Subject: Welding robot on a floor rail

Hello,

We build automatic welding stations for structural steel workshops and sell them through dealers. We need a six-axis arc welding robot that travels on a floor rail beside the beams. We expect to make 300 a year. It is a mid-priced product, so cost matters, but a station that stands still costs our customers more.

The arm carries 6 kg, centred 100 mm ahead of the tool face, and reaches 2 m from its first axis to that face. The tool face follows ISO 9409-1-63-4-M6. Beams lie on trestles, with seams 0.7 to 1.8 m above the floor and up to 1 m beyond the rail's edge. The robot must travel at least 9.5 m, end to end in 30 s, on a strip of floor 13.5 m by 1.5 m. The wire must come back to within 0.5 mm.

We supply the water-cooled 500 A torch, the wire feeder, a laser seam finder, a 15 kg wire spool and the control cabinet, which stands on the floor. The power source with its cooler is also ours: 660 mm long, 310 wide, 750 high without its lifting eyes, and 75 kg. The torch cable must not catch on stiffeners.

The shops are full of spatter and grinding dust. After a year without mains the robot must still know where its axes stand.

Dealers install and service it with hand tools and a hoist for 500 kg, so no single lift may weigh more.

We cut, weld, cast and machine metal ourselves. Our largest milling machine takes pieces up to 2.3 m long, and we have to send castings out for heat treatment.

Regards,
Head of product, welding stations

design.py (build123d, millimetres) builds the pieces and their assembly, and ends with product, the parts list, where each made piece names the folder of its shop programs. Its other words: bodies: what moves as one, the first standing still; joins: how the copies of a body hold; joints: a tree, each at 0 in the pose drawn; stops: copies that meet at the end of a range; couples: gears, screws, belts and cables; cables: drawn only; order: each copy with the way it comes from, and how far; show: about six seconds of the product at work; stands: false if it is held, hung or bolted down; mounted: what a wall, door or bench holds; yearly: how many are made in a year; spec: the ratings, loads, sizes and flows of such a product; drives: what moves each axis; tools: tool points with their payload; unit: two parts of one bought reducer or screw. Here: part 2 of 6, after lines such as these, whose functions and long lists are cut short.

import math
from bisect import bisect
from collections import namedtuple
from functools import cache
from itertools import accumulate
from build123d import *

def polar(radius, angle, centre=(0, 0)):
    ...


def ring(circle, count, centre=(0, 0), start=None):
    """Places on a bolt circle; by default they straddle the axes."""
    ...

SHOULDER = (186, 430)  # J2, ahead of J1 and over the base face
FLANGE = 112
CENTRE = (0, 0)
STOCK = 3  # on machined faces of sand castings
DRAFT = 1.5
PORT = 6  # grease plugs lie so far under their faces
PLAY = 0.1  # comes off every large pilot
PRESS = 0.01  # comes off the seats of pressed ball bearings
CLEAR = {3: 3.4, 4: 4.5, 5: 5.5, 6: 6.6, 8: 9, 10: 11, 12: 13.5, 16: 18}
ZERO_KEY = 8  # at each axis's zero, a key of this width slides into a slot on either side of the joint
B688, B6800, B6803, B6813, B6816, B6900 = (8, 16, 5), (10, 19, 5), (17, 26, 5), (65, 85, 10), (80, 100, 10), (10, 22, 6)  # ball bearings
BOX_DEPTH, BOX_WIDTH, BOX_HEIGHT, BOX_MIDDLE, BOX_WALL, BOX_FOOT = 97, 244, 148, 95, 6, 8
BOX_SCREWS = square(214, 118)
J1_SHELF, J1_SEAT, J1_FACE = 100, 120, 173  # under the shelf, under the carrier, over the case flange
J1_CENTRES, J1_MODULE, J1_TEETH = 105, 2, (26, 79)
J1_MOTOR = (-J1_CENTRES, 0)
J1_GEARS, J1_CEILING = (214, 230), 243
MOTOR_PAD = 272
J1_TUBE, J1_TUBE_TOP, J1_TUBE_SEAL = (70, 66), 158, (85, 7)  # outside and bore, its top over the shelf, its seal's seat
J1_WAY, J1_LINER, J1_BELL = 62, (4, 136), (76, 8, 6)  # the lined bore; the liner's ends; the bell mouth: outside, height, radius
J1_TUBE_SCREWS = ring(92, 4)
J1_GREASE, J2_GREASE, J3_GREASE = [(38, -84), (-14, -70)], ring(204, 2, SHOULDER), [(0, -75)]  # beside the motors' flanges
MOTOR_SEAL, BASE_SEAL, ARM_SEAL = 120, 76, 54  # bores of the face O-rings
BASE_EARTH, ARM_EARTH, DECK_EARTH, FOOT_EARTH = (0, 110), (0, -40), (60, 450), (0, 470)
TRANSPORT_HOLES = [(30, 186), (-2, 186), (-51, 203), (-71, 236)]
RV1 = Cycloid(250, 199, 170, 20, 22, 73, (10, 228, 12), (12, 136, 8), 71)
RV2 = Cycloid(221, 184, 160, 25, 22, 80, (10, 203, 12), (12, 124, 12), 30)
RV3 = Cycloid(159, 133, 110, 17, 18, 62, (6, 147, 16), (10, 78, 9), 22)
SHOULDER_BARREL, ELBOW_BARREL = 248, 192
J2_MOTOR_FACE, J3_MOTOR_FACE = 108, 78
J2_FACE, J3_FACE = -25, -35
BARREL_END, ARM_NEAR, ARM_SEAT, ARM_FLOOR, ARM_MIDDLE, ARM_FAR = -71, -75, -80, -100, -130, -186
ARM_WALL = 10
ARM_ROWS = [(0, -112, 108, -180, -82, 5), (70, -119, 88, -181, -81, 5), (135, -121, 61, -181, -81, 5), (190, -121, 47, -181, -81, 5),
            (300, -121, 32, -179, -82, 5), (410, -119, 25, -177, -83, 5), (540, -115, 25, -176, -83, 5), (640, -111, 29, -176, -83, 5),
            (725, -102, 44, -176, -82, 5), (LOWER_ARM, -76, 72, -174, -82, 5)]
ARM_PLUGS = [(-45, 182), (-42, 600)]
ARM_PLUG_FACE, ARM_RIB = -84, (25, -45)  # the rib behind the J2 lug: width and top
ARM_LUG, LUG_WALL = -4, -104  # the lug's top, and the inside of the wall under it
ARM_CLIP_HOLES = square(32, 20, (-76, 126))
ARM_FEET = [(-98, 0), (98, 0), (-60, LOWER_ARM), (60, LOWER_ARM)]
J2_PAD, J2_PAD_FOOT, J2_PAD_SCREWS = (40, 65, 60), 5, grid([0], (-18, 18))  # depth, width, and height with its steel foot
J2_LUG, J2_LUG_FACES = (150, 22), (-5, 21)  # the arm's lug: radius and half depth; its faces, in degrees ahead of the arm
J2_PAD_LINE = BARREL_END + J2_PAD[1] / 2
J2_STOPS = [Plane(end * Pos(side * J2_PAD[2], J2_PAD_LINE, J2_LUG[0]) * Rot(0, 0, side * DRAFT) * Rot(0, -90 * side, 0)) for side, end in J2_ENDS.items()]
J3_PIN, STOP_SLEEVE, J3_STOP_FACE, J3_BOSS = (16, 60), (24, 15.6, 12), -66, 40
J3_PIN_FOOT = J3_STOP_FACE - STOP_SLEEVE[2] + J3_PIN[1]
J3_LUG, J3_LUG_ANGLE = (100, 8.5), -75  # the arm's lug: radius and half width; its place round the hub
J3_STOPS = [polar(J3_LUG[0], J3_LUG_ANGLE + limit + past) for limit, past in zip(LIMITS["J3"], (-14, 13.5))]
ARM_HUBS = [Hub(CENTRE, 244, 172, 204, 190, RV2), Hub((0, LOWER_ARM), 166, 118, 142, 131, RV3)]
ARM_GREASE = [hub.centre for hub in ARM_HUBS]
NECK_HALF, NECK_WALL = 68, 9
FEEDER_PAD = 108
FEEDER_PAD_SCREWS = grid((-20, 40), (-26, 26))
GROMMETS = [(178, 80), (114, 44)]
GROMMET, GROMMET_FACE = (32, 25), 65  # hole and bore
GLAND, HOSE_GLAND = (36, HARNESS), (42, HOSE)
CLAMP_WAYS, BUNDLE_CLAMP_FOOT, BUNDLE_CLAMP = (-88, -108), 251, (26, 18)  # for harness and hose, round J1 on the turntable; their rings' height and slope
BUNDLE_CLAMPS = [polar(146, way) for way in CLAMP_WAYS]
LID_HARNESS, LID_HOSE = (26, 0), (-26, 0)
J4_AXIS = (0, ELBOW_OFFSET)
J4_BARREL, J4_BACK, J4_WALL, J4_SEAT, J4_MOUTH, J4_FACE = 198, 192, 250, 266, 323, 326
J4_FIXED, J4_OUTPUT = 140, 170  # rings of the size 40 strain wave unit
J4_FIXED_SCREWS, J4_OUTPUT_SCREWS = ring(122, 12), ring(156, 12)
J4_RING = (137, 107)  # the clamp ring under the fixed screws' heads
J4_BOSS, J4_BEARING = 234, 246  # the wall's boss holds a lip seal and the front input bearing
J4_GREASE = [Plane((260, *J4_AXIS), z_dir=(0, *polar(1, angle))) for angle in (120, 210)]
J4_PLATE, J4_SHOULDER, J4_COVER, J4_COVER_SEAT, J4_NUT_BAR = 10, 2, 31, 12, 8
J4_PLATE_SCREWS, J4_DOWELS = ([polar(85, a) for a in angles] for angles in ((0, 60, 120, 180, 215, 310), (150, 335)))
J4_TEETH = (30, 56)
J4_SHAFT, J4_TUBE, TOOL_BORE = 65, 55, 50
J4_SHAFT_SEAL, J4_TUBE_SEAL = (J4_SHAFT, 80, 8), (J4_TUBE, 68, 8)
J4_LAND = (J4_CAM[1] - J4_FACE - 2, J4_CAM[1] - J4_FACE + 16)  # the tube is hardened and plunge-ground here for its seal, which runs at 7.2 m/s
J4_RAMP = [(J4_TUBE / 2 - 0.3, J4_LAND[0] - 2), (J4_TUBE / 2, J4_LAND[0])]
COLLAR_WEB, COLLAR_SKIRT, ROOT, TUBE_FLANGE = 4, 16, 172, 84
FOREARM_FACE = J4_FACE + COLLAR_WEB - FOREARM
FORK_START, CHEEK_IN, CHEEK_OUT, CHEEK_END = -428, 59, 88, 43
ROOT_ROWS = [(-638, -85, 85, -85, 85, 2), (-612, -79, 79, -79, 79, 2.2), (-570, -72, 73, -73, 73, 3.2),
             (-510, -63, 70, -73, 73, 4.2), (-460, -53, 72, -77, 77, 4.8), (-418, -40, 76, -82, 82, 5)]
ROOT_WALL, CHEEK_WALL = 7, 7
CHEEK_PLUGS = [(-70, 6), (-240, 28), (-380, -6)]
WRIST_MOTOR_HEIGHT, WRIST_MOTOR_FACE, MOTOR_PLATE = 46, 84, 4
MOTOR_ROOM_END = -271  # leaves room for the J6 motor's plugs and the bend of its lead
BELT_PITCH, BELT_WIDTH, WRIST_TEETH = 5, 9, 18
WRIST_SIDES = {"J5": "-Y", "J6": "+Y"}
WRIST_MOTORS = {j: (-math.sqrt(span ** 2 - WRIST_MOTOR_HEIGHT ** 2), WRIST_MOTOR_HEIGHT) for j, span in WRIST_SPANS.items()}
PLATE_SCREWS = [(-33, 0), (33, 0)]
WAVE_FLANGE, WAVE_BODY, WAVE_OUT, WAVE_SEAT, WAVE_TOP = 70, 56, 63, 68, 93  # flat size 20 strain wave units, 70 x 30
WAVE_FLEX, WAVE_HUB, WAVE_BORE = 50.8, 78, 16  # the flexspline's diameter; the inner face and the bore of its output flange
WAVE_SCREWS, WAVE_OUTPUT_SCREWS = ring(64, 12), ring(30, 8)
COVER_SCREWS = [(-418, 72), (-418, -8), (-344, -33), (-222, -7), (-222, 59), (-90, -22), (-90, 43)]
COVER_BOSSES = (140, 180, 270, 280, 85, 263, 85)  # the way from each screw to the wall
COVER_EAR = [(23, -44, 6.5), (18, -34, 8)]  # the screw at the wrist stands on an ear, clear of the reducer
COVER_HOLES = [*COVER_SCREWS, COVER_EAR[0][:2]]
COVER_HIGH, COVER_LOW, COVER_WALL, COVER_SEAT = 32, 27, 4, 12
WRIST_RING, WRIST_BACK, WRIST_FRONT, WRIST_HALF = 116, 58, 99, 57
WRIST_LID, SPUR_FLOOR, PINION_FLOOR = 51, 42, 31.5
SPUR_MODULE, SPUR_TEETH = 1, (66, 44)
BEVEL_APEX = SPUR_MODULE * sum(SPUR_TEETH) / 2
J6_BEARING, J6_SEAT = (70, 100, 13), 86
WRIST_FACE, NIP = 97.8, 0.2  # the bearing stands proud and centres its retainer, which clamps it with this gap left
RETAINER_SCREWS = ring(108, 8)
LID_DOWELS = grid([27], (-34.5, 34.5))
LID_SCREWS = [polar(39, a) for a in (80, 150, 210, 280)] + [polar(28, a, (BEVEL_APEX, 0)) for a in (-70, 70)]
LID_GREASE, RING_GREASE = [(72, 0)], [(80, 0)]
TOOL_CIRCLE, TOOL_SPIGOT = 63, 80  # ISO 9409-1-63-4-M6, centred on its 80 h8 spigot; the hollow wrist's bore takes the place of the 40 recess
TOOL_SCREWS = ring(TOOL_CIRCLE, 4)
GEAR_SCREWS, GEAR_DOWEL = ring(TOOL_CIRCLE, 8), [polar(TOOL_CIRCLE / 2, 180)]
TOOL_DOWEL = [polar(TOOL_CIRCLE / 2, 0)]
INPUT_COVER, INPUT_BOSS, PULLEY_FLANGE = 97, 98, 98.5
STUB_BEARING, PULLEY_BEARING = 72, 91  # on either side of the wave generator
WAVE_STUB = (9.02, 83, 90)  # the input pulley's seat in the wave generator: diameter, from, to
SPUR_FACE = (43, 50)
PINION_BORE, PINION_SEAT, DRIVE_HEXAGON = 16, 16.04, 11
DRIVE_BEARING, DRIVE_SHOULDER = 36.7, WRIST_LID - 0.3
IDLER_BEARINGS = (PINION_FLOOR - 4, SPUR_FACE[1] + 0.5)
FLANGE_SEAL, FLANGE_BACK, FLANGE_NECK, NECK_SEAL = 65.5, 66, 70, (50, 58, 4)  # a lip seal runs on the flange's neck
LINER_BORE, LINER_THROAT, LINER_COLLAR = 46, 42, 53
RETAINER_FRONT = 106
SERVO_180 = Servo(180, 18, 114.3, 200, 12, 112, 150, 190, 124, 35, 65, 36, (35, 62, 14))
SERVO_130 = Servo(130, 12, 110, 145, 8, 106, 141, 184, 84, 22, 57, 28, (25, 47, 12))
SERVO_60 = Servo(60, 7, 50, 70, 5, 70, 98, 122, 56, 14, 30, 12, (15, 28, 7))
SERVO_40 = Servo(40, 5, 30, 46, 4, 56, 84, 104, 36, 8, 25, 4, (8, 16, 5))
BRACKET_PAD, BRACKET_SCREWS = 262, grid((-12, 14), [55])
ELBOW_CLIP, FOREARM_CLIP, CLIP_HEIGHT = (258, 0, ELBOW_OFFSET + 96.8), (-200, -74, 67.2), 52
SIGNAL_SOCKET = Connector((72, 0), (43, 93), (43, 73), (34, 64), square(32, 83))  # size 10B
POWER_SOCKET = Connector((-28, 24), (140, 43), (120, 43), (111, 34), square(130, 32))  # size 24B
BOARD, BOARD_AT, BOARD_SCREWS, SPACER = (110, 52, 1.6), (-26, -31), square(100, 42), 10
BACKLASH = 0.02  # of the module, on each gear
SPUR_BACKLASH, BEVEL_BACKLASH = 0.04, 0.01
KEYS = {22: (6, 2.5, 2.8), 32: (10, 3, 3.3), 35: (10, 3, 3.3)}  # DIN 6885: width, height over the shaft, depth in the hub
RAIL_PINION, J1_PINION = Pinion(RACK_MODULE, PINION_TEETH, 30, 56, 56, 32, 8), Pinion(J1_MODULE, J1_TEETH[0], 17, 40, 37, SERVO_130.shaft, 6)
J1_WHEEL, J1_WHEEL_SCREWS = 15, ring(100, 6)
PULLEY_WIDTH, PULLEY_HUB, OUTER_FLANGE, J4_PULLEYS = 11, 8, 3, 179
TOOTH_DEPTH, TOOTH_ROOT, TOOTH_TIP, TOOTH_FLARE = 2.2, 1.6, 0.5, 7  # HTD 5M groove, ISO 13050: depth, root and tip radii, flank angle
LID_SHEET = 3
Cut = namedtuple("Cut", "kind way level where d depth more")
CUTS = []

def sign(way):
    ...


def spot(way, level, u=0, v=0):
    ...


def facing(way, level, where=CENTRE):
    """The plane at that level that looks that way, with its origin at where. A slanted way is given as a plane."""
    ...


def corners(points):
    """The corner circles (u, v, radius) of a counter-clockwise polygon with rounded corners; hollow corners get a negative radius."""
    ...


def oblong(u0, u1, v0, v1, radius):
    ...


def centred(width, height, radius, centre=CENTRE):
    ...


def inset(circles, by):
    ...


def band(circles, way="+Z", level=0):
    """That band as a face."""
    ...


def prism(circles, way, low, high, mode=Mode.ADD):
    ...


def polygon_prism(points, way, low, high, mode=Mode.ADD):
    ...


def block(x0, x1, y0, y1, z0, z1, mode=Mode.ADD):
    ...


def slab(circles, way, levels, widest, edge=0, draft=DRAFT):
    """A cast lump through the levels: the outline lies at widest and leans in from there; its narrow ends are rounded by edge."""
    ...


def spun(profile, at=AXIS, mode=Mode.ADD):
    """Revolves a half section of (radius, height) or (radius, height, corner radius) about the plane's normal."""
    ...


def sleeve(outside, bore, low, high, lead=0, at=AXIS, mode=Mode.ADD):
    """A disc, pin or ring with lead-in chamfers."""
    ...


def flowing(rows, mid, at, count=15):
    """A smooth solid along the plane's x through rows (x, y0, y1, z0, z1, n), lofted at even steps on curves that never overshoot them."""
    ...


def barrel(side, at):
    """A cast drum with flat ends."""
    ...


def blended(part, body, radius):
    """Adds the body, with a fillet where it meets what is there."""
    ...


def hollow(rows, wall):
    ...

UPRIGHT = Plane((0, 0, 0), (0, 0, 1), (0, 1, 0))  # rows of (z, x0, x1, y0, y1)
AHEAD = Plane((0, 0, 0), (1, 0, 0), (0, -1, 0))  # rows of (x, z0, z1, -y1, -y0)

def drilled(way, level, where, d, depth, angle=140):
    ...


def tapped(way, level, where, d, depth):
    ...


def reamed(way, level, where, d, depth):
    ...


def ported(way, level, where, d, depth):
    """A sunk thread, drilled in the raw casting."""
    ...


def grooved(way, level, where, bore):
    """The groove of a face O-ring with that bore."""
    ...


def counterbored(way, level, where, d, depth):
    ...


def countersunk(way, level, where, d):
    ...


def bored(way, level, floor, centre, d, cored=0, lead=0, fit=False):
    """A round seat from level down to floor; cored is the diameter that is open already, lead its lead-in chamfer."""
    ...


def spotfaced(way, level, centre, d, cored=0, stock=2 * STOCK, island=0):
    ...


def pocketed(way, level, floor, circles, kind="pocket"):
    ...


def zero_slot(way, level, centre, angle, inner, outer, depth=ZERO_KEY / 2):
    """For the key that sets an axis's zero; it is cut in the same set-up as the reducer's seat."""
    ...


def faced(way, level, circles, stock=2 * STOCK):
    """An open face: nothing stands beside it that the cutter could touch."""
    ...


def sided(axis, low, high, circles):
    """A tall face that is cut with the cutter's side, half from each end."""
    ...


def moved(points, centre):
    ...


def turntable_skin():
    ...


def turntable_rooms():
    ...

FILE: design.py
def make_turntable():
    with BuildPart() as part:
        add(turntable_skin())
        add(turntable_rooms(), mode=Mode.SUBTRACT)
        tapped("-Z", J1_CEILING, J1_GREASE, 8, 16)
        ported("+Y", J2_MOTOR_FACE, J2_GREASE, 8, 13)
        drilled("+Y", J2_MOTOR_FACE - PORT, J2_GREASE, 6, 42)
        faced("-Z", J1_FACE, oblong(-180, 220, -175, 175, 10), stock=6.5)
        bored("-Z", J1_FACE, J1_FACE + RV1.behind + 2, CENTRE, RV1.pilot, cored=186, lead=1)
        bored("-Z", J1_GEARS[1], J1_GEARS[1] + 14, CENTRE, 100 - PRESS, cored=66, fit=True)
        bored("-Z", J1_GEARS[1] + 14, J1_GEARS[1] + 16, CENTRE, 93, cored=66)
        bored("-Z", J1_GEARS[1] + 16, J1_GEARS[1] + 23, CENTRE, J1_TUBE_SEAL[0], cored=66, lead=1, fit=True)
        bored("-Z", J1_GEARS[1] + 23, MOTOR_PAD + 1, CENTRE, J1_BELL[0] + 2, cored=66)
        tapped("-Z", J1_FACE, ring(*RV1.case_bolts[1:]), RV1.case_bolts[0], 22)
        zero_slot("-Z", J1_FACE, CENTRE, -90, 158, 172)
        pocketed("+Z", MOTOR_PAD + 8, MOTOR_PAD, oblong(-185, -30, -82, 82, 11))
        pocketed("+Z", BRACKET_PAD + 6, BRACKET_PAD, oblong(-36, 34, 34, 92, 11))
        bored("+Z", MOTOR_PAD, MOTOR_PAD - 7, J1_MOTOR, SERVO_130.pilot, cored=90, lead=1)
        tapped("+Z", MOTOR_PAD, ring(SERVO_130.circle, 4, J1_MOTOR), SERVO_130.bolt, 18)
        grooved("+Z", MOTOR_PAD, [J1_MOTOR], MOTOR_SEAL)
        tapped("+Z", BRACKET_PAD, BRACKET_SCREWS, 6, 12)
        counterbored("+Z", BUNDLE_CLAMP_FOOT + 4, BUNDLE_CLAMPS, 18, 4)
        tapped("+Z", BUNDLE_CLAMP_FOOT, BUNDLE_CLAMPS, 8, 13)
        spotfaced("+Y", J2_MOTOR_FACE, SHOULDER, SHOULDER_BARREL + 8, cored=100)
        bored("+Y", J2_MOTOR_FACE, 90, SHOULDER, SERVO_180.pilot, cored=100, lead=1)
        tapped("+Y", J2_MOTOR_FACE, ring(SERVO_180.circle, 4, SHOULDER), SERVO_180.bolt, 22)
        grooved("+Y", J2_MOTOR_FACE, [SHOULDER], MOTOR_SEAL)
        spotfaced("-Y", BARREL_END, SHOULDER, SHOULDER_BARREL + 8, cored=210)
        bored("-Y", BARREL_END, J2_FACE, SHOULDER, RV2.flange + 3, cored=170)
        bored("-Y", J2_FACE, J2_FACE + RV2.behind + 2, SHOULDER, RV2.pilot, cored=170, lead=1)
        tapped("-Y", J2_FACE, ring(*RV2.case_bolts[1:], SHOULDER), RV2.case_bolts[0], 22)
        zero_slot("-Y", BARREL_END, SHOULDER, 30, 110, 126)
        for x, z in TRANSPORT_HOLES:
            tapped(Plane((0, 0, z), z_dir=(x, math.sqrt(168 ** 2 - x ** 2), 0)), 168, [CENTRE], 8, 18)
        for way in J2_STOPS:
            for place in J2_PAD_SCREWS:
                tapped(Plane(way * Pos(place)), 0, [CENTRE], 6, 14)
    return part.part


@cache
def lower_arm_skin():
    with BuildPart() as part:
        add(flowing(ARM_ROWS, ARM_MIDDLE, UPRIGHT, 21))
        for hub in ARM_HUBS:
            radius = hub.outside / 2
            blended(part, barrel([(radius - 2, ARM_FAR - STOCK, 14), (radius, ARM_MIDDLE), (radius - 2, ARM_NEAR + STOCK, 8)], facing("+Y", 0, hub.centre)), 20)
        (j2, depth), (rear, front) = J2_LUG, (90 - face for face in J2_LUG_FACES)
        anvil = [(-depth, rear, 4), (1 - depth, (rear + front) / 2, 100), (-depth, front, 4), (depth, front, 4), (depth + 1, (rear + front) / 2, 100), (depth, rear, 4)]
        lean = (J2_PAD_LINE - ARM_MIDDLE) * math.tan(math.radians(DRAFT))
        add(slab(inset(corners([(*polar(j2 + out, angle), r) for out, angle, r in anvil]), -lean), "+Y", (ARM_MIDDLE, ARM_LUG), ARM_MIDDLE, edge=2))
        x3, z3 = polar(J3_LUG[0], J3_LUG_ANGLE, ARM_HUBS[1].centre)
        ribs = ([(0, j2 + 12, ARM_RIB[0] / 2), (-8, 290, 4)], j2 - 20, j2 + 15, 290, ARM_RIB[1]), ([(x3, z3, J3_LUG[1]), (x3 - 8, z3 - 44, 8)], z3 + 20, z3 - 10, z3 - 42, BARREL_END)
        for outline, back, crest, end, top in ribs:  # the stop lugs run out as ribs
            with BuildPart():
                add(slab(outline, "+Y", (ARM_FLOOR, top), ARM_FLOOR, edge=2))
                polygon_prism([(ARM_FLOOR - 1, back), (top + 1, back), (top + 1, crest), (-86, end), (ARM_FLOOR - 1, end)], "+X", -40, 40, Mode.INTERSECT)
        for place in ARM_FEET:  # the casting lies on them for its first cuts
            add(barrel([(12, ARM_NEAR + 1), (10, ARM_LUG + 1)], facing("+Y", 0, place)))
    return part.part


@cache
def lower_arm_room():
    with BuildPart() as part:
        ends = [(40, -66, 56, -170, -108, 3.5), (105, -106, 62, -171, -100, 4.5)], [(715, -88, 32, -166, -102, 4.5), (775, -46, 42, -163, -108, 3.5)]
        add(flowing(ends[0] + hollow(ARM_ROWS[3:8], ARM_WALL) + ends[1], ARM_MIDDLE, UPRIGHT, 21))
        add(slab(oblong(-30, 90, 100, 200, 12), "+Y", (LUG_WALL, ARM_SEAT), ARM_SEAT, edge=6, draft=10), mode=Mode.SUBTRACT)  # carries the J2 lug
        for hub in ARM_HUBS:
            radius, wall = hub.pocket / 2, hub.outside / 2 - 13
            spun([(0, ARM_FAR - 40), (radius - 2, ARM_FAR - 40), (radius, ARM_FAR + 13, 3), (wall, ARM_FAR + 13, 6), (wall, ARM_FLOOR - STOCK, 6), (0, ARM_FLOOR - STOCK)],
                 facing("+Y", 0, hub.centre))
    return part.part


def make_lower_arm():
    with BuildPart() as part:
        add(lower_arm_skin())
        add(lower_arm_room(), mode=Mode.SUBTRACT)
        ported("+Y", ARM_SEAT, ARM_GREASE, 8, 20)
        for place in ARM_FEET:
            bored("+Y", ARM_LUG + 2, ARM_NEAR + 2, place, 28)
        for hub in ARM_HUBS:
            size, circle, count = hub.reducer.carrier_bolts
            spotfaced("-Y", ARM_FAR, hub.centre, hub.outside + 6, cored=hub.pocket - 10)
            spotfaced("-Y", ARM_FLOOR, hub.centre, hub.pocket - 18, stock=4, island=24)
            tapped("-Y", ARM_FAR, ring(hub.screws, 6, hub.centre), 4, 9)
            spotfaced("+Y", ARM_NEAR, hub.centre, hub.outside + 4, stock=4)
            bored("+Y", ARM_NEAR, ARM_SEAT, hub.centre, hub.reducer.carrier, lead=1)
            drilled("+Y", ARM_SEAT, ring(circle, count, hub.centre), CLEAR[size], 22)
        grooved("+Y", ARM_SEAT, [hub.centre for hub in ARM_HUBS], ARM_SEAL)
        tapped("-Y", ARM_FLOOR, [ARM_EARTH], 6, 13)
        tapped("+Y", ARM_SEAT, ARM_CLIP_HOLES, 4, 9)
        for hub, angle in zip(ARM_HUBS, (30, 150)):
            zero_slot("+Y", ARM_NEAR, hub.centre, angle, hub.outside / 2 - 12, hub.outside / 2 + 2)
        rim = ARM_HUBS[0].outside / 2
        pocketed("+Y", ARM_NEAR, ARM_MIDDLE - 32, oblong(-40, 40, -rim - 22, 1.5 - rim, 10), "side")  # takes off the gate
        for place in ARM_PLUGS:
            spotfaced("+Y", ARM_PLUG_FACE, place, 26, stock=5)
            bored("+Y", ARM_PLUG_FACE, ARM_PLUG_FACE - 12, place, 18)
    return part.part


NECK = [(0, 0, 84), *corners([(30, -78, 1), (300, 122, 26), (300, 200, 26), (206, 200, 26), (200, FEEDER_PAD + 5, 16), (-76, FEEDER_PAD + 5, 26), (-84, 0, 1)])[1:-1]]


@cache
def elbow_skin():
    with BuildPart() as part:
        a, b = ELBOW_BARREL / 2, J4_BARREL / 2
        add(slab(NECK, "+Y", (-NECK_HALF, 0, NECK_HALF), 0, edge=22))
        blended(part, spun([(0, J4_BACK - 6), (b - 3, J4_BACK - 2), (b - 2, J4_MOUTH - 40, 60), (b + 3, J4_MOUTH - 14, 40), (b + 3, J4_MOUTH + 2), (0, J4_MOUTH + 6)],
                           facing("+X", 0, J4_AXIS), Mode.PRIVATE), 6)
        add(barrel([(a - 7, BARREL_END - STOCK), (a, 0), (a - 3, J3_MOTOR_FACE + STOCK, 10)], facing("+Y", 0)))
        add(barrel([(J3_BOSS / 2 - 2, -NECK_HALF, 2), (J3_BOSS / 2, -30)], facing("+Y", 0, J3_STOPS[0])))  # carries a stop pin
    return part.part


@cache
def elbow_rooms():
    with BuildPart() as forearm_side:
        spun([(0, 146), (74, 150), (76, J4_BACK + 20, 4), (87, J4_BACK + 28, 6), (87, J4_WALL - STOCK, 6), (50, J4_WALL - STOCK, 3), (48, J4_BOSS, 3), (30, J4_BOSS),
              (30, J4_SEAT + STOCK), (64, J4_SEAT + STOCK), (68, J4_SEAT + 7), (85, J4_SEAT + 7), (85, 360), (0, 364)], facing("+X", 0, J4_AXIS))
        cable_way = corners([(92, -18, 16), (244, 94, 16), (244, 176, 15), (212, 176, 15), (211, FEEDER_PAD - 9, 14), (46, FEEDER_PAD - 9, 16), (92, 32, 60)])
        add(slab(cable_way, "+Y", (NECK_WALL - NECK_HALF, 0, NECK_HALF - NECK_WALL), 0, edge=13))
        add(barrel([(J3_BOSS / 2, -NECK_HALF), (J3_BOSS / 2 - 2, J3_PIN_FOOT + 8, 4)], facing("+Y", 0, J3_STOPS[1])), mode=Mode.SUBTRACT)  # carries the other stop pin
    with BuildPart() as elbow_side:
        spun([(0, -115), (75, -115), (78, -60), (78, J3_FACE - STOCK), (63, J3_FACE - STOCK), (63, -8), (82, -5, 8), (82, 52, 8), (63, 54, 4), (62, 62, 4), (52, 62),
              (52, 78), (50, 120), (0, 120)], facing("+Y", 0))
    return forearm_side.part, elbow_side.part


def make_elbow_housing():
    with BuildPart() as part:
        add(elbow_skin())
        add(elbow_rooms(), mode=Mode.SUBTRACT)
        spotfaced("+Y", J3_MOTOR_FACE, CENTRE, ELBOW_BARREL + 6, cored=96)
        bored("+Y", J3_MOTOR_FACE, 60, CENTRE, SERVO_130.pilot, cored=96, lead=1)
        tapped("+Y", J3_MOTOR_FACE, ring(SERVO_130.circle, 4), SERVO_130.bolt, 16)
        grooved("+Y", J3_MOTOR_FACE, [CENTRE], MOTOR_SEAL)
        tapped("+Y", J3_MOTOR_FACE, J3_GREASE, 8, 11)
        drilled("+Y", J3_MOTOR_FACE, J3_GREASE, 6, 30)
        sided("Y", -NECK_HALF, NECK_HALF, oblong(-90, J4_BACK - 2, FEEDER_PAD, FEEDER_PAD + 24, 10))
        sided("Y", -J4_BARREL / 2, J4_BARREL / 2, oblong(J4_BACK - 24, J4_BACK, FEEDER_PAD + 0.5, 330, 10))
        for way, places, hole in (("+Y", GROMMETS, GROMMET[0]), ("-Y", GROMMETS[:1], GLAND[0])):
            counterbored(way, sign(way) * (NECK_HALF + 2), places, 50, NECK_HALF + 2 - GROMMET_FACE)
            counterbored(way, sign(way) * GROMMET_FACE, places, hole, 24)
        spotfaced("-Y", BARREL_END, CENTRE, ELBOW_BARREL + 6, cored=148)
        bored("-Y", BARREL_END, J3_FACE, CENTRE, RV3.flange + 3, cored=120)
        bored("-Y", J3_FACE, J3_FACE + RV3.behind + 2, CENTRE, RV3.pilot, cored=120, lead=1)
        tapped("-Y", J3_FACE, ring(*RV3.case_bolts[1:]), RV3.case_bolts[0], 20)
        for place in J3_STOPS:
            bored("-Y", BARREL_END, J3_STOP_FACE, place, STOP_SLEEVE[0] + 1)
            bored("-Y", J3_STOP_FACE, J3_PIN_FOOT, place, J3_PIN[0] - 2 * PRESS, lead=0.5, fit=True)
        zero_slot("-Y", BARREL_END, CENTRE, 150, 78, 94)
        spotfaced("+X", J4_MOUTH, J4_AXIS, J4_BARREL + 16, cored=162)
        bored("+X", J4_MOUTH, J4_SEAT + 4, J4_AXIS, J4_OUTPUT + 6, cored=120)
        bored("+X", J4_SEAT + 4, J4_SEAT, J4_AXIS, J4_FIXED, cored=54, lead=1)
        bored("+X", J4_SEAT, J4_BEARING + B6813[2], J4_AXIS, 96, cored=54)  # the grease room
        bored("+X", J4_BEARING + B6813[2], J4_BEARING, J4_AXIS, B6813[1] - PRESS, cored=54, lead=0.5, fit=True)
        bored("+X", J4_BEARING, J4_BOSS + 3, J4_AXIS, J4_SHAFT_SEAL[1], cored=54, lead=0.5, fit=True)
        bored("+X", J4_BOSS + 3, J4_BOSS - 1, J4_AXIS, J4_SHAFT + 5, cored=54)
        zero_slot("+X", J4_MOUTH, J4_AXIS, 180, 95, 105)
        drilled("+X", J4_SEAT, moved(J4_FIXED_SCREWS, J4_AXIS), CLEAR[6], 21)
        spotfaced("-X", J4_WALL, J4_AXIS, J4_RING[0] + 3, stock=4, island=J4_RING[1] - 3)
        tapped("-X", J4_BACK, moved(J4_PLATE_SCREWS, J4_AXIS), 5, 14)
        reamed("-X", J4_BACK, moved(J4_DOWELS, J4_AXIS), 5, 10)
        for way in J4_GREASE:
            tapped(way, J4_BARREL / 2 - 2, [CENTRE], 8, 10)
            drilled(way, J4_BARREL / 2 - 2, [CENTRE], 5, 51)
        tapped("+Z", FEEDER_PAD, FEEDER_PAD_SCREWS, 8, 18)
        tapped("+Z", ELBOW_CLIP[2], [ELBOW_CLIP[:2]], 6, 10)
    return part.part


CHEEK = [*corners([(FORK_START, 90, 1), (FORK_START, -43, 16), (-315, -43, 90), (-232, -14, 130), (-4, -CHEEK_END, 1)])[1:-1], (0, 0, CHEEK_END),
         *corners([(5, CHEEK_END, 1), (-228, 69, 600), (FORK_START, 88, 16), (FORK_START, -47, 1)])[1:-1]]
BELT_ROOMS = [corners([(-268, -14, 11), (-222, 3, 40), (-44, -22, 11), (-44, 32, 11), (-222, 47, 40), (-268, 60, 11)]),
              corners([(-406, -26, 11), (-312, -26, 30), (-277, -17, 11), (-277, 13, 11), (-406, 13, 11)])]
PLUG_WINDOWS = {"J5": oblong(-326, MOTOR_ROOM_END - 7, 26, 62, 8), "J6": oblong(-410, -370, 26, 72, 8)}  # over the other motor's end


@cache
def forearm_skin():
    with BuildPart() as part:
        half, lean = CHEEK_OUT + STOCK, CHEEK_OUT * math.tan(math.radians(DRAFT))
        spun([(0, FOREARM_FACE - 6), (ROOT / 2, FOREARM_FACE - STOCK), (ROOT / 2, FOREARM_FACE + COLLAR_SKIRT), (0, FOREARM_FACE + 30)], facing("+X", 0))
        add(flowing(ROOT_ROWS, 0, AHEAD, 11))
        blended(part, slab(inset(CHEEK, -lean), "+Y", (-half, 0, half), 0), 3)
        add(slab(inset(COVER_EAR, -lean), "+Y", (-half, 0, half), 0))
        for outline in BELT_ROOMS:
            for side in (-1, 1):
                add(slab(outline, "+Y", (side * (CHEEK_IN + CHEEK_WALL), side * half), side * half, edge=4, draft=3), mode=Mode.SUBTRACT)
    return part.part


@cache
def forearm_room():
    with BuildPart() as part:
        gap = corners([(FORK_START + 6, -85, 8), (85, -85, 20), (85, 120, 20), (MOTOR_ROOM_END + 9, 120, 8), (MOTOR_ROOM_END + 9, 15, 12), (FORK_START + 6, 15, 6)])
        add(slab(gap, "+Y", (-CHEEK_IN, 0, CHEEK_IN), 0))
        rows = [(-630, -56, 56, -56, 56, 2), (-600, -66, 66, -66, 66, 2.5), *hollow(ROOT_ROWS[2:5], ROOT_WALL), (FORK_START - 4, -37, 67, -73, 73, 5)]
        add(flowing(rows, 0, AHEAD, 11))
        spun([(0, FOREARM_FACE - 52), (34, FOREARM_FACE - 50), (34, -620), (0, -620)], facing("+X", 0))
        sleeve(46, 0, FORK_START - 20, FORK_START + 20, at=facing("+X", 0, (0, -10)))  # for the torch cable
        motors = corners([(FORK_START + 14, 22, 5), (MOTOR_ROOM_END, 22, 5), (MOTOR_ROOM_END, 68, 5), (FORK_START + 14, 80, 5)])
        add(slab(motors, "+Y", (-66, 0, 66), 0, edge=3, draft=0.5))  # for the wrist motors
        prism(oblong(-50, 50, 24, 60, 12), "+X", FORK_START - 20, FORK_START + 20)
        for joint, way in WRIST_SIDES.items():
            spun([(0, 0), (25, 0), (25, WAVE_SEAT + STOCK), (32, WAVE_SEAT + STOCK), (30.5, 120), (0, 120)], facing(way, 0))
            add(slab(centred(46, 42, 8, WRIST_MOTORS[joint]), way, (sign(way) * 60, sign(way) * 120), sign(way) * 60))
            add(slab(PLUG_WINDOWS[joint], way, (sign(way) * 61, sign(way) * 120), sign(way) * 61))
    return part.part

def make_forearm():
    with BuildPart() as part:
        add(forearm_skin())
        add(forearm_room(), mode=Mode.SUBTRACT)
        for joint, way in WRIST_SIDES.items():
            s, motor = sign(way), WRIST_MOTORS[joint]
            faced(way, s * CHEEK_OUT, oblong(FORK_START - 8, 55, -60, 98, 5))
            tapped(way, s * (CHEEK_IN + CHEEK_WALL), CHEEK_PLUGS, 8, CHEEK_WALL + 3)
            pocketed(way, s * CHEEK_OUT, s * WRIST_MOTOR_FACE, centred(86, 48, 6, motor))
            pocketed(way, s * WRIST_MOTOR_FACE, s * 62, centred(50, 46, 6, motor))
            tapped(way, s * WRIST_MOTOR_FACE, moved(PLATE_SCREWS, motor), 4, 10)
            bored(way, s * CHEEK_OUT, s * WAVE_SEAT, CENTRE, WAVE_FLANGE, lead=0.5, fit=True)
            bored(way, s * WAVE_SEAT, s * (CHEEK_IN - 2), CENTRE, WAVE_BODY + 1)
            tapped(way, s * WAVE_SEAT, WAVE_SCREWS, 3, 10)
            tapped(way, s * CHEEK_OUT, COVER_HOLES, 4, 10)
        zero_slot("-Y", -CHEEK_OUT, CENTRE, 60, CHEEK_END + 2, CHEEK_END + 8, CHEEK_OUT - CHEEK_IN + 0.5)
        spotfaced("-X", FOREARM_FACE, CENTRE, ROOT + 14, cored=60, stock=7)
        bored("-X", FOREARM_FACE, FOREARM_FACE + 4, CENTRE, TUBE_FLANGE, cored=60, lead=0.5)
        tapped("-X", FOREARM_FACE, J4_OUTPUT_SCREWS, 6, 15)
        tapped("+Z", FOREARM_CLIP[2], [FOREARM_CLIP[:2]], 6, 10)
    return part.part


def cover_shape(wall, foot):
    """The crowned body of the left cover, or with wall its room, from foot outward. It is higher over the motor."""
    with BuildPart() as part:
        add(slab(inset(CHEEK, wall), "+Y", (foot, 60), foot, draft=3))
        crown = corners([(-480, -20, 2), (90, -20, 2), (90, COVER_LOW, 2), (-215, COVER_LOW, 300), (-290, COVER_HIGH, 300), (-480, COVER_HIGH, 2)])
        prism([(u, v - wall, r) for u, v, r in crown], "+Z", -120, 140, Mode.INTERSECT)
        fillet([e for e in part.edges() if min(v.Y for v in e.vertices()) > COVER_WALL], 13 - wall)
    return part.part


@cache
def cover_skin():
    with BuildPart() as part:
        add(cover_shape(0, -2))
        add(slab(COVER_EAR, "+Y", (-2, COVER_SEAT + 1), -2, edge=1, draft=3))
    return part.part


@cache
def cover_room():
    with BuildPart() as part:
        add(cover_shape(COVER_WALL, -2))
        for place, angle in zip(COVER_SCREWS, COVER_BOSSES):
            add(slab([(*place, 6), (*polar(20, angle, place), 12)], "+Y", (-4, 40), -4, draft=-DRAFT), mode=Mode.SUBTRACT)
        add(slab(oblong(-400, 10, 4, 32, 6), "+Y", (-24, -2), -2, draft=3))
    return part.part


def forearm_cover(out, back):
    with BuildPart() as part:
        add(cover_skin())
        add(cover_room(), mode=Mode.SUBTRACT)
        if sign(out) < 0:
            mirror(about=Plane.XZ, mode=Mode.REPLACE)
        faced(back, 0, oblong(FORK_START - 8, 55, -60, 98, 5), stock=3)
        counterbored(out, sign(out) * (COVER_HIGH + 1), COVER_HOLES, 8, COVER_HIGH + 1 - COVER_SEAT)
        drilled(back, 0, COVER_HOLES, CLEAR[4], COVER_SEAT + 1)
    return part.part


def make_left_cover():
    return forearm_cover("+Y", "-Y")


def make_right_cover():
    return forearm_cover("-Y", "+Y")


WRIST_SIDE = [(0, 0, 43), (BEVEL_APEX, 0, 32)]


@cache
def wrist_skin():
    with BuildPart() as part:
        prism(WRIST_SIDE, "+Y", -WRIST_HALF, WRIST_LID + 1)
        gap = corners([(-60, -41, 2), (WRIST_BACK, -41, 12), (WRIST_BACK, 25.5, 3), (30, 25.5, 8), (20, 35, 8), (-60, 35, 2)])
        prism(gap, "+Z", -60, 60, Mode.SUBTRACT)
        spun([(0, WRIST_BACK), (47, WRIST_BACK, 6), (WRIST_RING / 2, 80, 8), (WRIST_RING / 2, WRIST_FRONT), (0, WRIST_FRONT)], facing("+X", 0))
    return part.part


@cache
def wrist_room():
    with BuildPart() as part:
        spun([(0, 70), (41, 70, 2), (41, 170), (0, 170)], facing("+X", 0))
    return part.part


def make_wrist_body():
    apex = (BEVEL_APEX, 0)
    with BuildPart() as part:
        add(wrist_skin())
        add(wrist_room(), mode=Mode.SUBTRACT)
        spotfaced("+X", WRIST_FACE, CENTRE, WRIST_RING + 6, cored=76, stock=2)
        bored("+X", WRIST_FACE, J6_SEAT, CENTRE, J6_BEARING[1], cored=76, lead=0.5, fit=True)
        bored("+X", J6_SEAT, 69, CENTRE, 87)
        bored("+X", 69, FLANGE_SEAL, CENTRE, NECK_SEAL[1], fit=True)
        bored("+X", FLANGE_SEAL, WRIST_BACK - 4, CENTRE, TOOL_BORE)
        tapped("+X", WRIST_FACE, RETAINER_SCREWS, 3, 9)
        pocketed("+Y", WRIST_RING / 2 + 1, WRIST_LID, inset(WRIST_SIDE, -1))
        pocketed("+Y", WRIST_LID, SPUR_FLOOR, [(0, 0, 35.5), (*apex, 24.5)])
        bored("+Y", SPUR_FLOOR, PINION_FLOOR, apex, 46)
        bored("+Y", PINION_FLOOR, IDLER_BEARINGS[0], apex, 19 - PRESS, lead=0.3, fit=True)
        counterbored("+Y", IDLER_BEARINGS[0], [apex], 15, 0.4)
        bored("+Y", SPUR_FLOOR, DRIVE_BEARING, CENTRE, 19 - PRESS, lead=0.3, fit=True)
        counterbored("+Y", DRIVE_BEARING, [CENTRE], 15, 0.3)
        tapped("+Y", WRIST_LID, LID_SCREWS, 3, 8)
        reamed("+Y", WRIST_LID, LID_DOWELS, 3, 5)
        bored("-Y", -WRIST_HALF - 1, 3 - WRIST_HALF, CENTRE, 40, fit=True)
        tapped("-Y", 3 - WRIST_HALF, WAVE_OUTPUT_SCREWS, 4, 16)
        counterbored("-Y", -WRIST_RING / 2, RING_GREASE, 8, 3)
        tapped("-Y", 3 - WRIST_RING / 2, RING_GREASE, 5, 13)
        zero_slot("-Y", -WRIST_HALF, CENTRE, 60, CHEEK_END + 2, CHEEK_END + 8, ZERO_KEY)
    return part.part


def box_outline():
    """Its corners are drawn in round the screws."""
    x, y = BOX_WIDTH / 2, BOX_HEIGHT / 2
    quarter = [(x, y - 25, 11), (x - 25, y - 25, 9), (x - 25, y, 11)]
    half = quarter + [(-u, v, r) for u, v, r in quarter[::-1]]
    return corners(half + [(-u, -v, r) for u, v, r in half])


@cache
def connector_box_skin():
    with BuildPart() as part:
        add(slab(inset(box_outline(), 1), "+Z", (-STOCK, BOX_DEPTH + 2), -STOCK, edge=5))
        add(slab(centred(BOX_WIDTH, BOX_HEIGHT, 12), "+Z", (-STOCK, BOX_FOOT + 2), -STOCK))
    return part.part


@cache
def connector_box_room():
    with BuildPart() as part:
        add(slab(inset(box_outline(), BOX_WALL), "+Z", (-STOCK, BOX_DEPTH - BOX_WALL - 2), -STOCK, edge=2))
        add(slab(centred(170, 80, 12), "+Z", (-40, -STOCK), -STOCK, draft=3))
    return part.part


def make_connector_box():
    with BuildPart() as part:
        add(connector_box_skin())
        add(connector_box_room(), mode=Mode.SUBTRACT)
        faced("-Z", 0, centred(BOX_WIDTH + 16, BOX_HEIGHT + 16, 5))
        counterbored("-Z", BOX_DEPTH - BOX_WALL - 3, moved(BOARD_SCREWS, BOARD_AT), 9, 3)
        drilled("-Z", 0, BOX_SCREWS, CLEAR[6], BOX_FOOT + 3)
        faced("+Z", BOX_DEPTH, centred(BOX_WIDTH, BOX_HEIGHT, 5))
        counterbored("+Z", BOX_FOOT + 3, BOX_SCREWS, 13, 3)
        tapped("+Z", BOX_DEPTH, moved(BOARD_SCREWS, BOARD_AT), 3, BOX_WALL + 2)
        for size in (SIGNAL_SOCKET, POWER_SOCKET):
            pocketed("+Z", BOX_DEPTH, BOX_DEPTH - BOX_WALL - 3, centred(size.insert[0] + 1, size.insert[1] + 1, 5, size.centre))
            tapped("+Z", BOX_DEPTH, moved(size.screws, size.centre), 4, BOX_WALL + 4)
    return part.part


# ======== Gears, pulleys and shafts

def flank(module, teeth, backlash):
    """Radius and half angle of an involute tooth, from its root to its tip."""
    pitch = module * teeth / 2
    base, root, tip = pitch * math.cos(math.radians(20)), pitch - 1.25 * module, pitch + module
    involute = lambda r: math.tan(a := math.acos(min(base / r, 1))) - a
    half = lambda r: math.degrees((math.pi * module / 2 - backlash) / (2 * pitch) + involute(pitch) - involute(r))
    return [(r, half(r)) for r in (root, max(base, pitch - module), pitch, tip)]


def gear_teeth(module, teeth, low, high, backlash=0):
    """A toothed disc with a tooth on +x."""
    backlash = backlash or BACKLASH * module
    side, edges = flank(module, teeth, backlash), []
    for k in range(teeth):
        up, down = ([Vector(*polar(r, 360 * k / teeth + way * half), low) for r, half in side] for way in (-1, 1))
        following = Vector(*polar(side[0][0], 360 * (k + 1) / teeth - side[0][1]), low)
        edges += [Edge.make_line(*up[:2]), Edge.make_three_point_arc(*up[1:]), Edge.make_line(up[3], down[3]),
                  Edge.make_three_point_arc(*down[:0:-1]), Edge.make_line(down[1], down[0]), Edge.make_line(down[0], following)]
    CUTS.append(Cut("teeth", "+Z", high, [], module * (teeth + 2), high - low, {"module": module, "teeth": teeth, "backlash": backlash}))
    extrude(Face(Wire(edges)), high - low, (0, 0, 1))


def keyway(shaft, low, high):
    width, _, depth = KEYS[shaft]
    CUTS.append(Cut("broach", "+Z", high, [], shaft, high - low, {"type": "keyway", "w": width, "to": shaft / 2 + depth}))
    block(0, shaft / 2 + depth, -width / 2, width / 2, low, high, Mode.SUBTRACT)


def keyed_pinion(size):
    with BuildPart() as part:
        gear_teeth(size.module, size.teeth, 0, size.face)
        spun([(0, size.face), (size.hub / 2, size.face), (size.hub / 2, size.length - 1), (size.hub / 2 - 1, size.length), (0, size.length)])
        spun([(0, 0), (size.bore / 2, 0), (size.bore / 2, size.length - 0.5), (size.bore / 2 + 0.5, size.length), (0, size.length)], mode=Mode.SUBTRACT)
        keyway(size.bore, 0, size.length)
        tapped("-X", -size.hub / 2, [(0, (size.face + size.length) / 2)], size.screw, (size.hub - size.bore) / 2 + 4)
    return part.part


def make_rail_pinion():
    return keyed_pinion(RAIL_PINION)


def make_j1_pinion():
    return keyed_pinion(J1_PINION)


def make_j1_wheel():
    with BuildPart() as part:
        gear_teeth(J1_MODULE, J1_TEETH[1], 0, J1_WHEEL)
        spun([(0, 0), (40.5, 0), (40, 0.5), (40, J1_WHEEL), (0, J1_WHEEL)], mode=Mode.SUBTRACT)
        drilled("+Z", J1_WHEEL, J1_WHEEL_SCREWS, CLEAR[5], J1_WHEEL + 1)
        countersunk("+Z", J1_WHEEL, J1_WHEEL_SCREWS, 11.2)
    return part.part


def make_j1_tube():
    (outside, bore), way, pilot = (d / 2 for d in J1_TUBE), J1_WAY / 2, (RV1.bore - PLAY) / 2
    with BuildPart() as part:  # its rounded lower mouth lies flush with the liner
        spun([(way, -6, 8), (54, -6), (54, 0), (pilot, 0), (pilot, 16), (outside, 18), (outside, J1_TUBE_TOP - 3), (outside - 1, J1_TUBE_TOP),
              (bore + 0.3, J1_TUBE_TOP), (bore, J1_TUBE_TOP - 1), (bore, J1_LINER[0]), (way, J1_LINER[0])])
        drilled("-Z", -6, J1_TUBE_SCREWS, CLEAR[5], 7)
    return part.part


def make_j1_liner():
    with BuildPart() as part:  # caught between the tube's shoulder and the bell mouth
        sleeve(J1_TUBE[1] - 0.3, J1_WAY, *J1_LINER, 0.5)
    return part.part


def make_j1_bell_mouth():
    way, seat, foot, (bell, height, radius) = J1_WAY / 2, J1_TUBE[1] / 2 + 0.045, J1_LINER[1] + 0.5, J1_BELL
    with BuildPart() as part:  # pressed in from above; the leads slide on it as J1 turns
        spun([(way + 0.5, foot), (seat - 0.5, foot), (seat, foot + 2), (seat, J1_TUBE_TOP), (bell / 2, J1_TUBE_TOP),
              (bell / 2, J1_TUBE_TOP + height, 0.8), (way, J1_TUBE_TOP + height, radius), (way, foot + 0.5)])
    return part.part


def make_j4_tube():
    with BuildPart() as part:  # the seal slips over the slimmer end and up a ramp onto its land
        bore, land, end = TOOL_BORE / 2, J4_TUBE / 2, J4_BACK - J4_PLATE - J4_COVER - 2 - J4_FACE
        rim, top = (TUBE_FLANGE - PLAY) / 2, COLLAR_WEB + 4 - PLAY  # the flange centres the forearm in its collar
        spun([(bore + 0.5, end), (land - 1, end), (J4_RAMP[0][0], end + 2), *J4_RAMP, (land, J4_LAND[1]), (land + 0.5, J4_LAND[1]),
              (land + 0.5, 0), (rim - 0.5, 0), (rim, 0.5), (rim, top - 0.5), (rim - 0.5, top), (bore + 3, top), (bore, top - 3), (bore, end + 0.5)])
    return part.part


def make_forearm_collar():
    rim, skirt, bore, top = J4_BARREL / 2 + 2, ROOT / 2 + 1.5, TUBE_FLANGE / 2, COLLAR_WEB + COLLAR_SKIRT
    with BuildPart() as part:
        spun([(J4_OUTPUT / 2 + 0.5, -2), (rim, -2), (rim, 9), (rim - 1.5, 12.5), (rim - 5, 16), (skirt + 2, top), (skirt, top), (skirt, COLLAR_WEB), (bore, COLLAR_WEB), (bore, 0),
              (J4_OUTPUT / 2, 0), (J4_OUTPUT / 2, -1.5)])
        drilled("+Z", COLLAR_WEB, J4_OUTPUT_SCREWS, CLEAR[6], COLLAR_WEB + 1)
        zero_slot("-Z", -2, CENTRE, 180, 95, 105)
    return part.part


def pulley_radius(teeth):
    """Over the tips of an HTD 5M pulley."""
    return round(teeth * BELT_PITCH / math.pi / 2 - 0.57, 2)


def pulley_rim(teeth, low, flange="-Z"):
    """The half section of the toothed rim. The two pulleys of a belt have their flanges on opposite sides, which keeps it on."""
    tip, top = pulley_radius(teeth), low + PULLEY_WIDTH
    rim = [(tip, low + 1), (tip, top)]
    return [(tip + 2.5, low), (tip + 2.5, low + 1), *rim] if flange == "-Z" else [*rim, (tip + 2.5, top), (tip + 2.5, top + OUTER_FLANGE)]


def tooth_gap(teeth, turn=0):
    """The tip, root and tip circles of the gap at that angle."""
    tips = pulley_radius(teeth) - TOOTH_TIP - 0.01
    half = math.degrees(math.asin((TOOTH_ROOT + TOOTH_TIP) / math.cos(math.radians(TOOTH_FLARE)) / tips))
    return [(*polar(tips, turn - half), TOOTH_TIP), (*polar(pulley_radius(teeth) - TOOTH_DEPTH + TOOTH_ROOT, turn), -TOOTH_ROOT), (*polar(tips, turn + half), TOOTH_TIP)]


def pulley_gaps(teeth, low, flange="-Z"):
    depth, (way, level) = PULLEY_WIDTH - 1, ("+Z", low + PULLEY_WIDTH) if flange == "-Z" else ("-Z", low + 1)
    CUTS.append(Cut("groove", way, level, tooth_gap(teeth), 2 * pulley_radius(teeth), depth, {"teeth": teeth}))
    with BuildSketch(Plane.XY.offset(low + 1)) as gaps:
        Circle(pulley_radius(teeth) + 1)
        add(band([circle for k in range(teeth) for circle in tooth_gap(teeth, 360 * k / teeth)]), mode=Mode.SUBTRACT)
    extrude(gaps.sketch, depth, (0, 0, 1), mode=Mode.SUBTRACT)


def pulley(teeth, bore, hub, flange, nose=0):
    """From its hub's end at z = 0; an M4 set screw bears on the shaft's flat, and the nose on a bearing's inner ring."""
    with BuildPart() as part:
        rim = pulley_rim(teeth, PULLEY_HUB, flange)
        end = [(bore / 2 + 0.4, -nose), *([(bore / 2 + 2.5, -nose), (bore / 2 + 2.5, 0)] if nose else [])]
        spun([*end, (hub / 2, 0), (hub / 2, rim[0][1]), *rim, (bore / 2, rim[-1][1]), (bore / 2, 0.4 - nose)])
        pulley_gaps(teeth, PULLEY_HUB, flange)
        tapped("-X", -hub / 2, [(0, PULLEY_HUB / 2)], 4, (hub - bore) / 2 + 2)
    return part.part


def make_j4_pulley():
    return pulley(J4_TEETH[1], J4_SHAFT, 80, "-Z", J4_BACK - J4_PLATE - J4_SHOULDER - J4_PULLEYS)


def make_j4_motor_pulley():
    return pulley(J4_TEETH[0], SERVO_60.shaft, 28, "+Z")


def make_wrist_motor_pulley():
    return pulley(WRIST_TEETH, SERVO_40.shaft, 20, "+Z")


def make_wrist_input_pulley():
    with BuildPart() as part:  # the wave generator is pressed on between its two journals
        (seat, low, high), inner, outer = WAVE_STUB, B688[0] / 2, B6900[0] / 2
        shoulder = STUB_BEARING + B688[2]
        spun([(0, STUB_BEARING), (inner - 0.3, STUB_BEARING), (inner, STUB_BEARING + 0.6), (inner, shoulder), (4.4, shoulder), (4.4, low - 0.6), (seat / 2, low), (seat / 2, high),
              (outer - 0.1, high), (outer, high + 0.5), (outer, INPUT_COVER), (6, INPUT_COVER), (6, PULLEY_FLANGE),
              *pulley_rim(WRIST_TEETH, PULLEY_FLANGE), (0, PULLEY_FLANGE + PULLEY_WIDTH)])
        pulley_gaps(WRIST_TEETH, PULLEY_FLANGE)
    return part.part


def make_wrist_input_cover():
    with BuildPart() as part:
        rim, pilot, seat = WAVE_FLANGE / 2 + 2, WAVE_FLEX / 2, (B6900[1] - PRESS) / 2
        spun([(seat + 0.4, PULLEY_BEARING), (pilot - 0.3, PULLEY_BEARING), (pilot, PULLEY_BEARING + 0.3), (pilot, WAVE_TOP), (rim, WAVE_TOP), (rim, INPUT_COVER), (15, INPUT_COVER),
              (15, INPUT_BOSS), (9.5, INPUT_BOSS), (9.5, INPUT_COVER), (seat, INPUT_COVER), (seat, PULLEY_BEARING + 0.4)])
        drilled("+Z", INPUT_COVER, WAVE_SCREWS, CLEAR[3], 4.5)
        countersunk("+Z", INPUT_COVER, WAVE_SCREWS, 6.72)
    return part.part


def output_spigot():
    """The half section of the pilot that enters a wrist reducer's output flange."""
    radius = WAVE_BORE / 2 - 0.02
    return [(radius, WAVE_OUT), (radius, WAVE_OUT + 2.5), (radius - 0.5, WAVE_OUT + 3), (0, WAVE_OUT + 3)]


def make_j5_hub():
    with BuildPart() as part:
        foot = WRIST_HALF - 3
        spun([(0, foot), (19.48, foot), (19.98, foot + 0.5), (19.98, WAVE_OUT), *output_spigot()])
        drilled("+Z", WAVE_OUT, WAVE_OUTPUT_SCREWS, CLEAR[4], 10.5)
    return part.part


def make_j6_drive_shaft():
    with BuildPart() as part:  # its shoulders stand off both bearings, which takes up the fork's tolerance
        corner, flat, collar = DRIVE_HEXAGON / 2 + 0.7, DRIVE_HEXAGON / 2 + 0.015, WRIST_LID + B6803[2] + 0.3
        spun([(0, SPUR_FLOOR - 5), (4.6, SPUR_FLOOR - 5), (5, SPUR_FLOOR - 4.4), (5, SPUR_FLOOR + 0.3), (corner - 0.8, SPUR_FLOOR + 0.3), (corner, SPUR_FLOOR + 1.3),
              (corner, DRIVE_SHOULDER), (8.1, DRIVE_SHOULDER), (8.5, DRIVE_SHOULDER + 0.6), (8.5, collar), (9.5, collar), (9.5, WRIST_HALF + 1),
              (19.5, WRIST_HALF + 1), (19.5, WAVE_OUT), *output_spigot()])
        tapped("+Z", WAVE_OUT, WAVE_OUTPUT_SCREWS, 4, 6.5)
        for angle in range(30, 360, 60):  # the hexagon is pressed into the gear, up to its shoulder
            pocketed("-Z", SPUR_FLOOR, DRIVE_SHOULDER, [(*polar(along, angle + 90, polar(flat + 3.5, angle)), 3.5) for along in (-4, 4)])
    return part.part


def make_j6_drive_gear():
    with BuildPart() as part:  # while the shaft is pressed in, its wide boss lies on the wrist body and spares the bearing
        low, high, bore = SPUR_FLOOR + 0.2, DRIVE_SHOULDER, DRIVE_HEXAGON / 2
        gear_teeth(SPUR_MODULE, SPUR_TEETH[0], *SPUR_FACE, SPUR_BACKLASH)
        spun([(0, low), (14, low), (14, SPUR_FACE[0]), (9.5, SPUR_FACE[0]), (9.5, high), (0, high)])
        spun([(0, low), (bore - 0.1, low), (bore - 0.1, high), (0, high)], mode=Mode.SUBTRACT)
        CUTS.append(Cut("broach", "+Z", high, [], DRIVE_HEXAGON, high - low, {"type": "hex", "af": DRIVE_HEXAGON}))
        with BuildSketch(Plane.XY.offset(low)):
            RegularPolygon(bore, 6, major_radius=False)
        extrude(amount=high - low, mode=Mode.SUBTRACT)
    return part.part


def make_j6_idler_gear():
    with BuildPart() as part:  # the bevel pinion is pressed on its shaft
        (low, upper), seat = IDLER_BEARINGS, PINION_SEAT / 2
        spun([(0, low), (4.6, low), (5, low + 0.6), (5, low + 5), (6.2, low + 5), (6.2, low + 5.6), (seat - 0.4, low + 5.6), (seat, low + 6.2), (seat, SPUR_FLOOR),
              (11, SPUR_FLOOR), (11, SPUR_FACE[1]), (6.2, SPUR_FACE[1]), (6.2, upper), (5, upper), (5, upper + 4.4), (4.6, upper + 5), (0, upper + 5)])
        gear_teeth(SPUR_MODULE, SPUR_TEETH[1], *SPUR_FACE, SPUR_BACKLASH)
    return part.part


def make_wrist_lid():
    apex = (BEVEL_APEX, 0)
    with BuildPart() as part:
        prism(WRIST_SIDE, "+Z", WRIST_LID, WRIST_HALF)
        drilled("+Z", WRIST_HALF, LID_SCREWS, CLEAR[3], 6.3)
        countersunk("+Z", WRIST_HALF, LID_SCREWS, 6.72)
        tapped("+Z", WRIST_HALF, LID_GREASE, 5, 7.6)
        reamed("-Z", WRIST_LID, LID_DOWELS, 3, 6.3)
        bored("-Z", WRIST_LID, WRIST_LID + B6803[2], CENTRE, B6803[1] - PRESS, lead=0.3, fit=True)
        bored("-Z", WRIST_LID + B6803[2], WRIST_HALF + 0.5, CENTRE, 23)
        bored("-Z", WRIST_LID, IDLER_BEARINGS[1] + 5.1, apex, 19 - PRESS, lead=0.3, fit=True)
        counterbored("-Z", IDLER_BEARINGS[1] + 5.1, [apex], 15, 0.3)
    return part.part


def make_tool_flange():
    with BuildPart() as part:
        bore, throat, land = TOOL_BORE / 2, LINER_BORE / 2, NECK_SEAL[0] / 2
        neck, seat, spigot = J4_TUBE / 2 - 0.02, J6_BEARING[0] / 2, TOOL_SPIGOT / 2 - 0.01
        spun([(throat + 0.5, FLANGE_BACK), (land - 0.5, FLANGE_BACK), (land, FLANGE_BACK + 1), (land, FLANGE_NECK), (neck - 0.5, FLANGE_NECK), (neck, FLANGE_NECK + 0.5),
              (neck, J6_SEAT + 0.1), (seat - 0.5, J6_SEAT + 0.1), (seat, J6_SEAT + 0.9), (seat, WRIST_FRONT), (39.5, WRIST_FRONT), (39.5, WRIST_FRONT + 0.5), (spigot, WRIST_FRONT + 1),
              (spigot, FLANGE - 1), (spigot - 0.5, FLANGE), (bore + 0.5, FLANGE), (bore, FLANGE - 0.5), (bore, FLANGE_NECK + 3), (throat, FLANGE_NECK + 3), (throat, FLANGE_BACK + 1)])
        tapped("+Z", FLANGE, TOOL_SCREWS, 6, 11)
        reamed("+Z", FLANGE, TOOL_DOWEL, 6, 6)
        counterbored("+Z", FLANGE, GEAR_SCREWS, 8, 8)
        drilled("+Z", FLANGE - 8, GEAR_SCREWS, CLEAR[4], 19)
        reamed("-Z", J6_SEAT, GEAR_DOWEL, 4, 6)
    return part.part


def make_bearing_retainer():
    with BuildPart() as part:
        rim, pilot, skirt = WRIST_RING / 2, J6_BEARING[1] / 2 + 0.02, WRIST_FACE + NIP
        spun([(45, WRIST_FRONT), (pilot, WRIST_FRONT), (pilot, skirt), (rim, skirt), (rim, RETAINER_FRONT), (48.5, RETAINER_FRONT), (48, RETAINER_FRONT - 0.8),
              (48, WRIST_FRONT + 3), (45, WRIST_FRONT + 3)])
        zero_slot("+Z", RETAINER_FRONT, CENTRE, 180, 54, 60, 3)  # J6's key stands on a gauge that takes the tool's place
        counterbored("+Z", RETAINER_FRONT, RETAINER_SCREWS, 6, 3.5)
        drilled("+Z", RETAINER_FRONT - 3.5, RETAINER_SCREWS, CLEAR[3], 5)
    return part.part


# ======== Plates, covers and brackets

def plate(outline, thickness, holes=()):
    """A flat blank on z = 0 with its cut holes: (places, diameter), or an outline."""
    prism(outline, "+Z", 0, thickness) if len(outline) > 1 else sleeve(2 * outline[0][2], 0, 0, thickness)
    CUTS.append(Cut("blank", "+Z", thickness, outline, 0, thickness, {"holes": holes}))
    for hole in holes:
        if isinstance(hole, list):
            prism(hole, "+Z", 0, thickness, Mode.SUBTRACT)
        else:
            with Locations(*hole[0]):
                Cylinder(hole[1] / 2, 2 * thickness, mode=Mode.SUBTRACT)


def bend(way, low, high, centre, start, radius, thickness):
    """A quarter bend that runs along way from low to high, round centre from the angle start."""
    inner, outer = ([spot(way, low, *polar(r, start + a, centre)) for a in (0, 45, 90)] for r in (radius, radius + thickness))
    edges = [Edge.make_three_point_arc(*inner), Edge.make_line(inner[2], outer[2]), Edge.make_three_point_arc(*outer[::-1]), Edge.make_line(outer[0], inner[0])]
    extrude(Face(Wire(edges)), high - low, spot(way, 1))


def hub_lid(hub):
    with BuildPart() as part:
        plate([(0, 0, hub.lid / 2)], LID_SHEET, [(ring(hub.screws, 6), CLEAR[4]), ([LID_HARNESS], GLAND[0]), ([LID_HOSE], HOSE_GLAND[0])])
    return part.part


def make_shoulder_lid():
    return hub_lid(ARM_HUBS[0])


def make_elbow_lid():
    return hub_lid(ARM_HUBS[1])
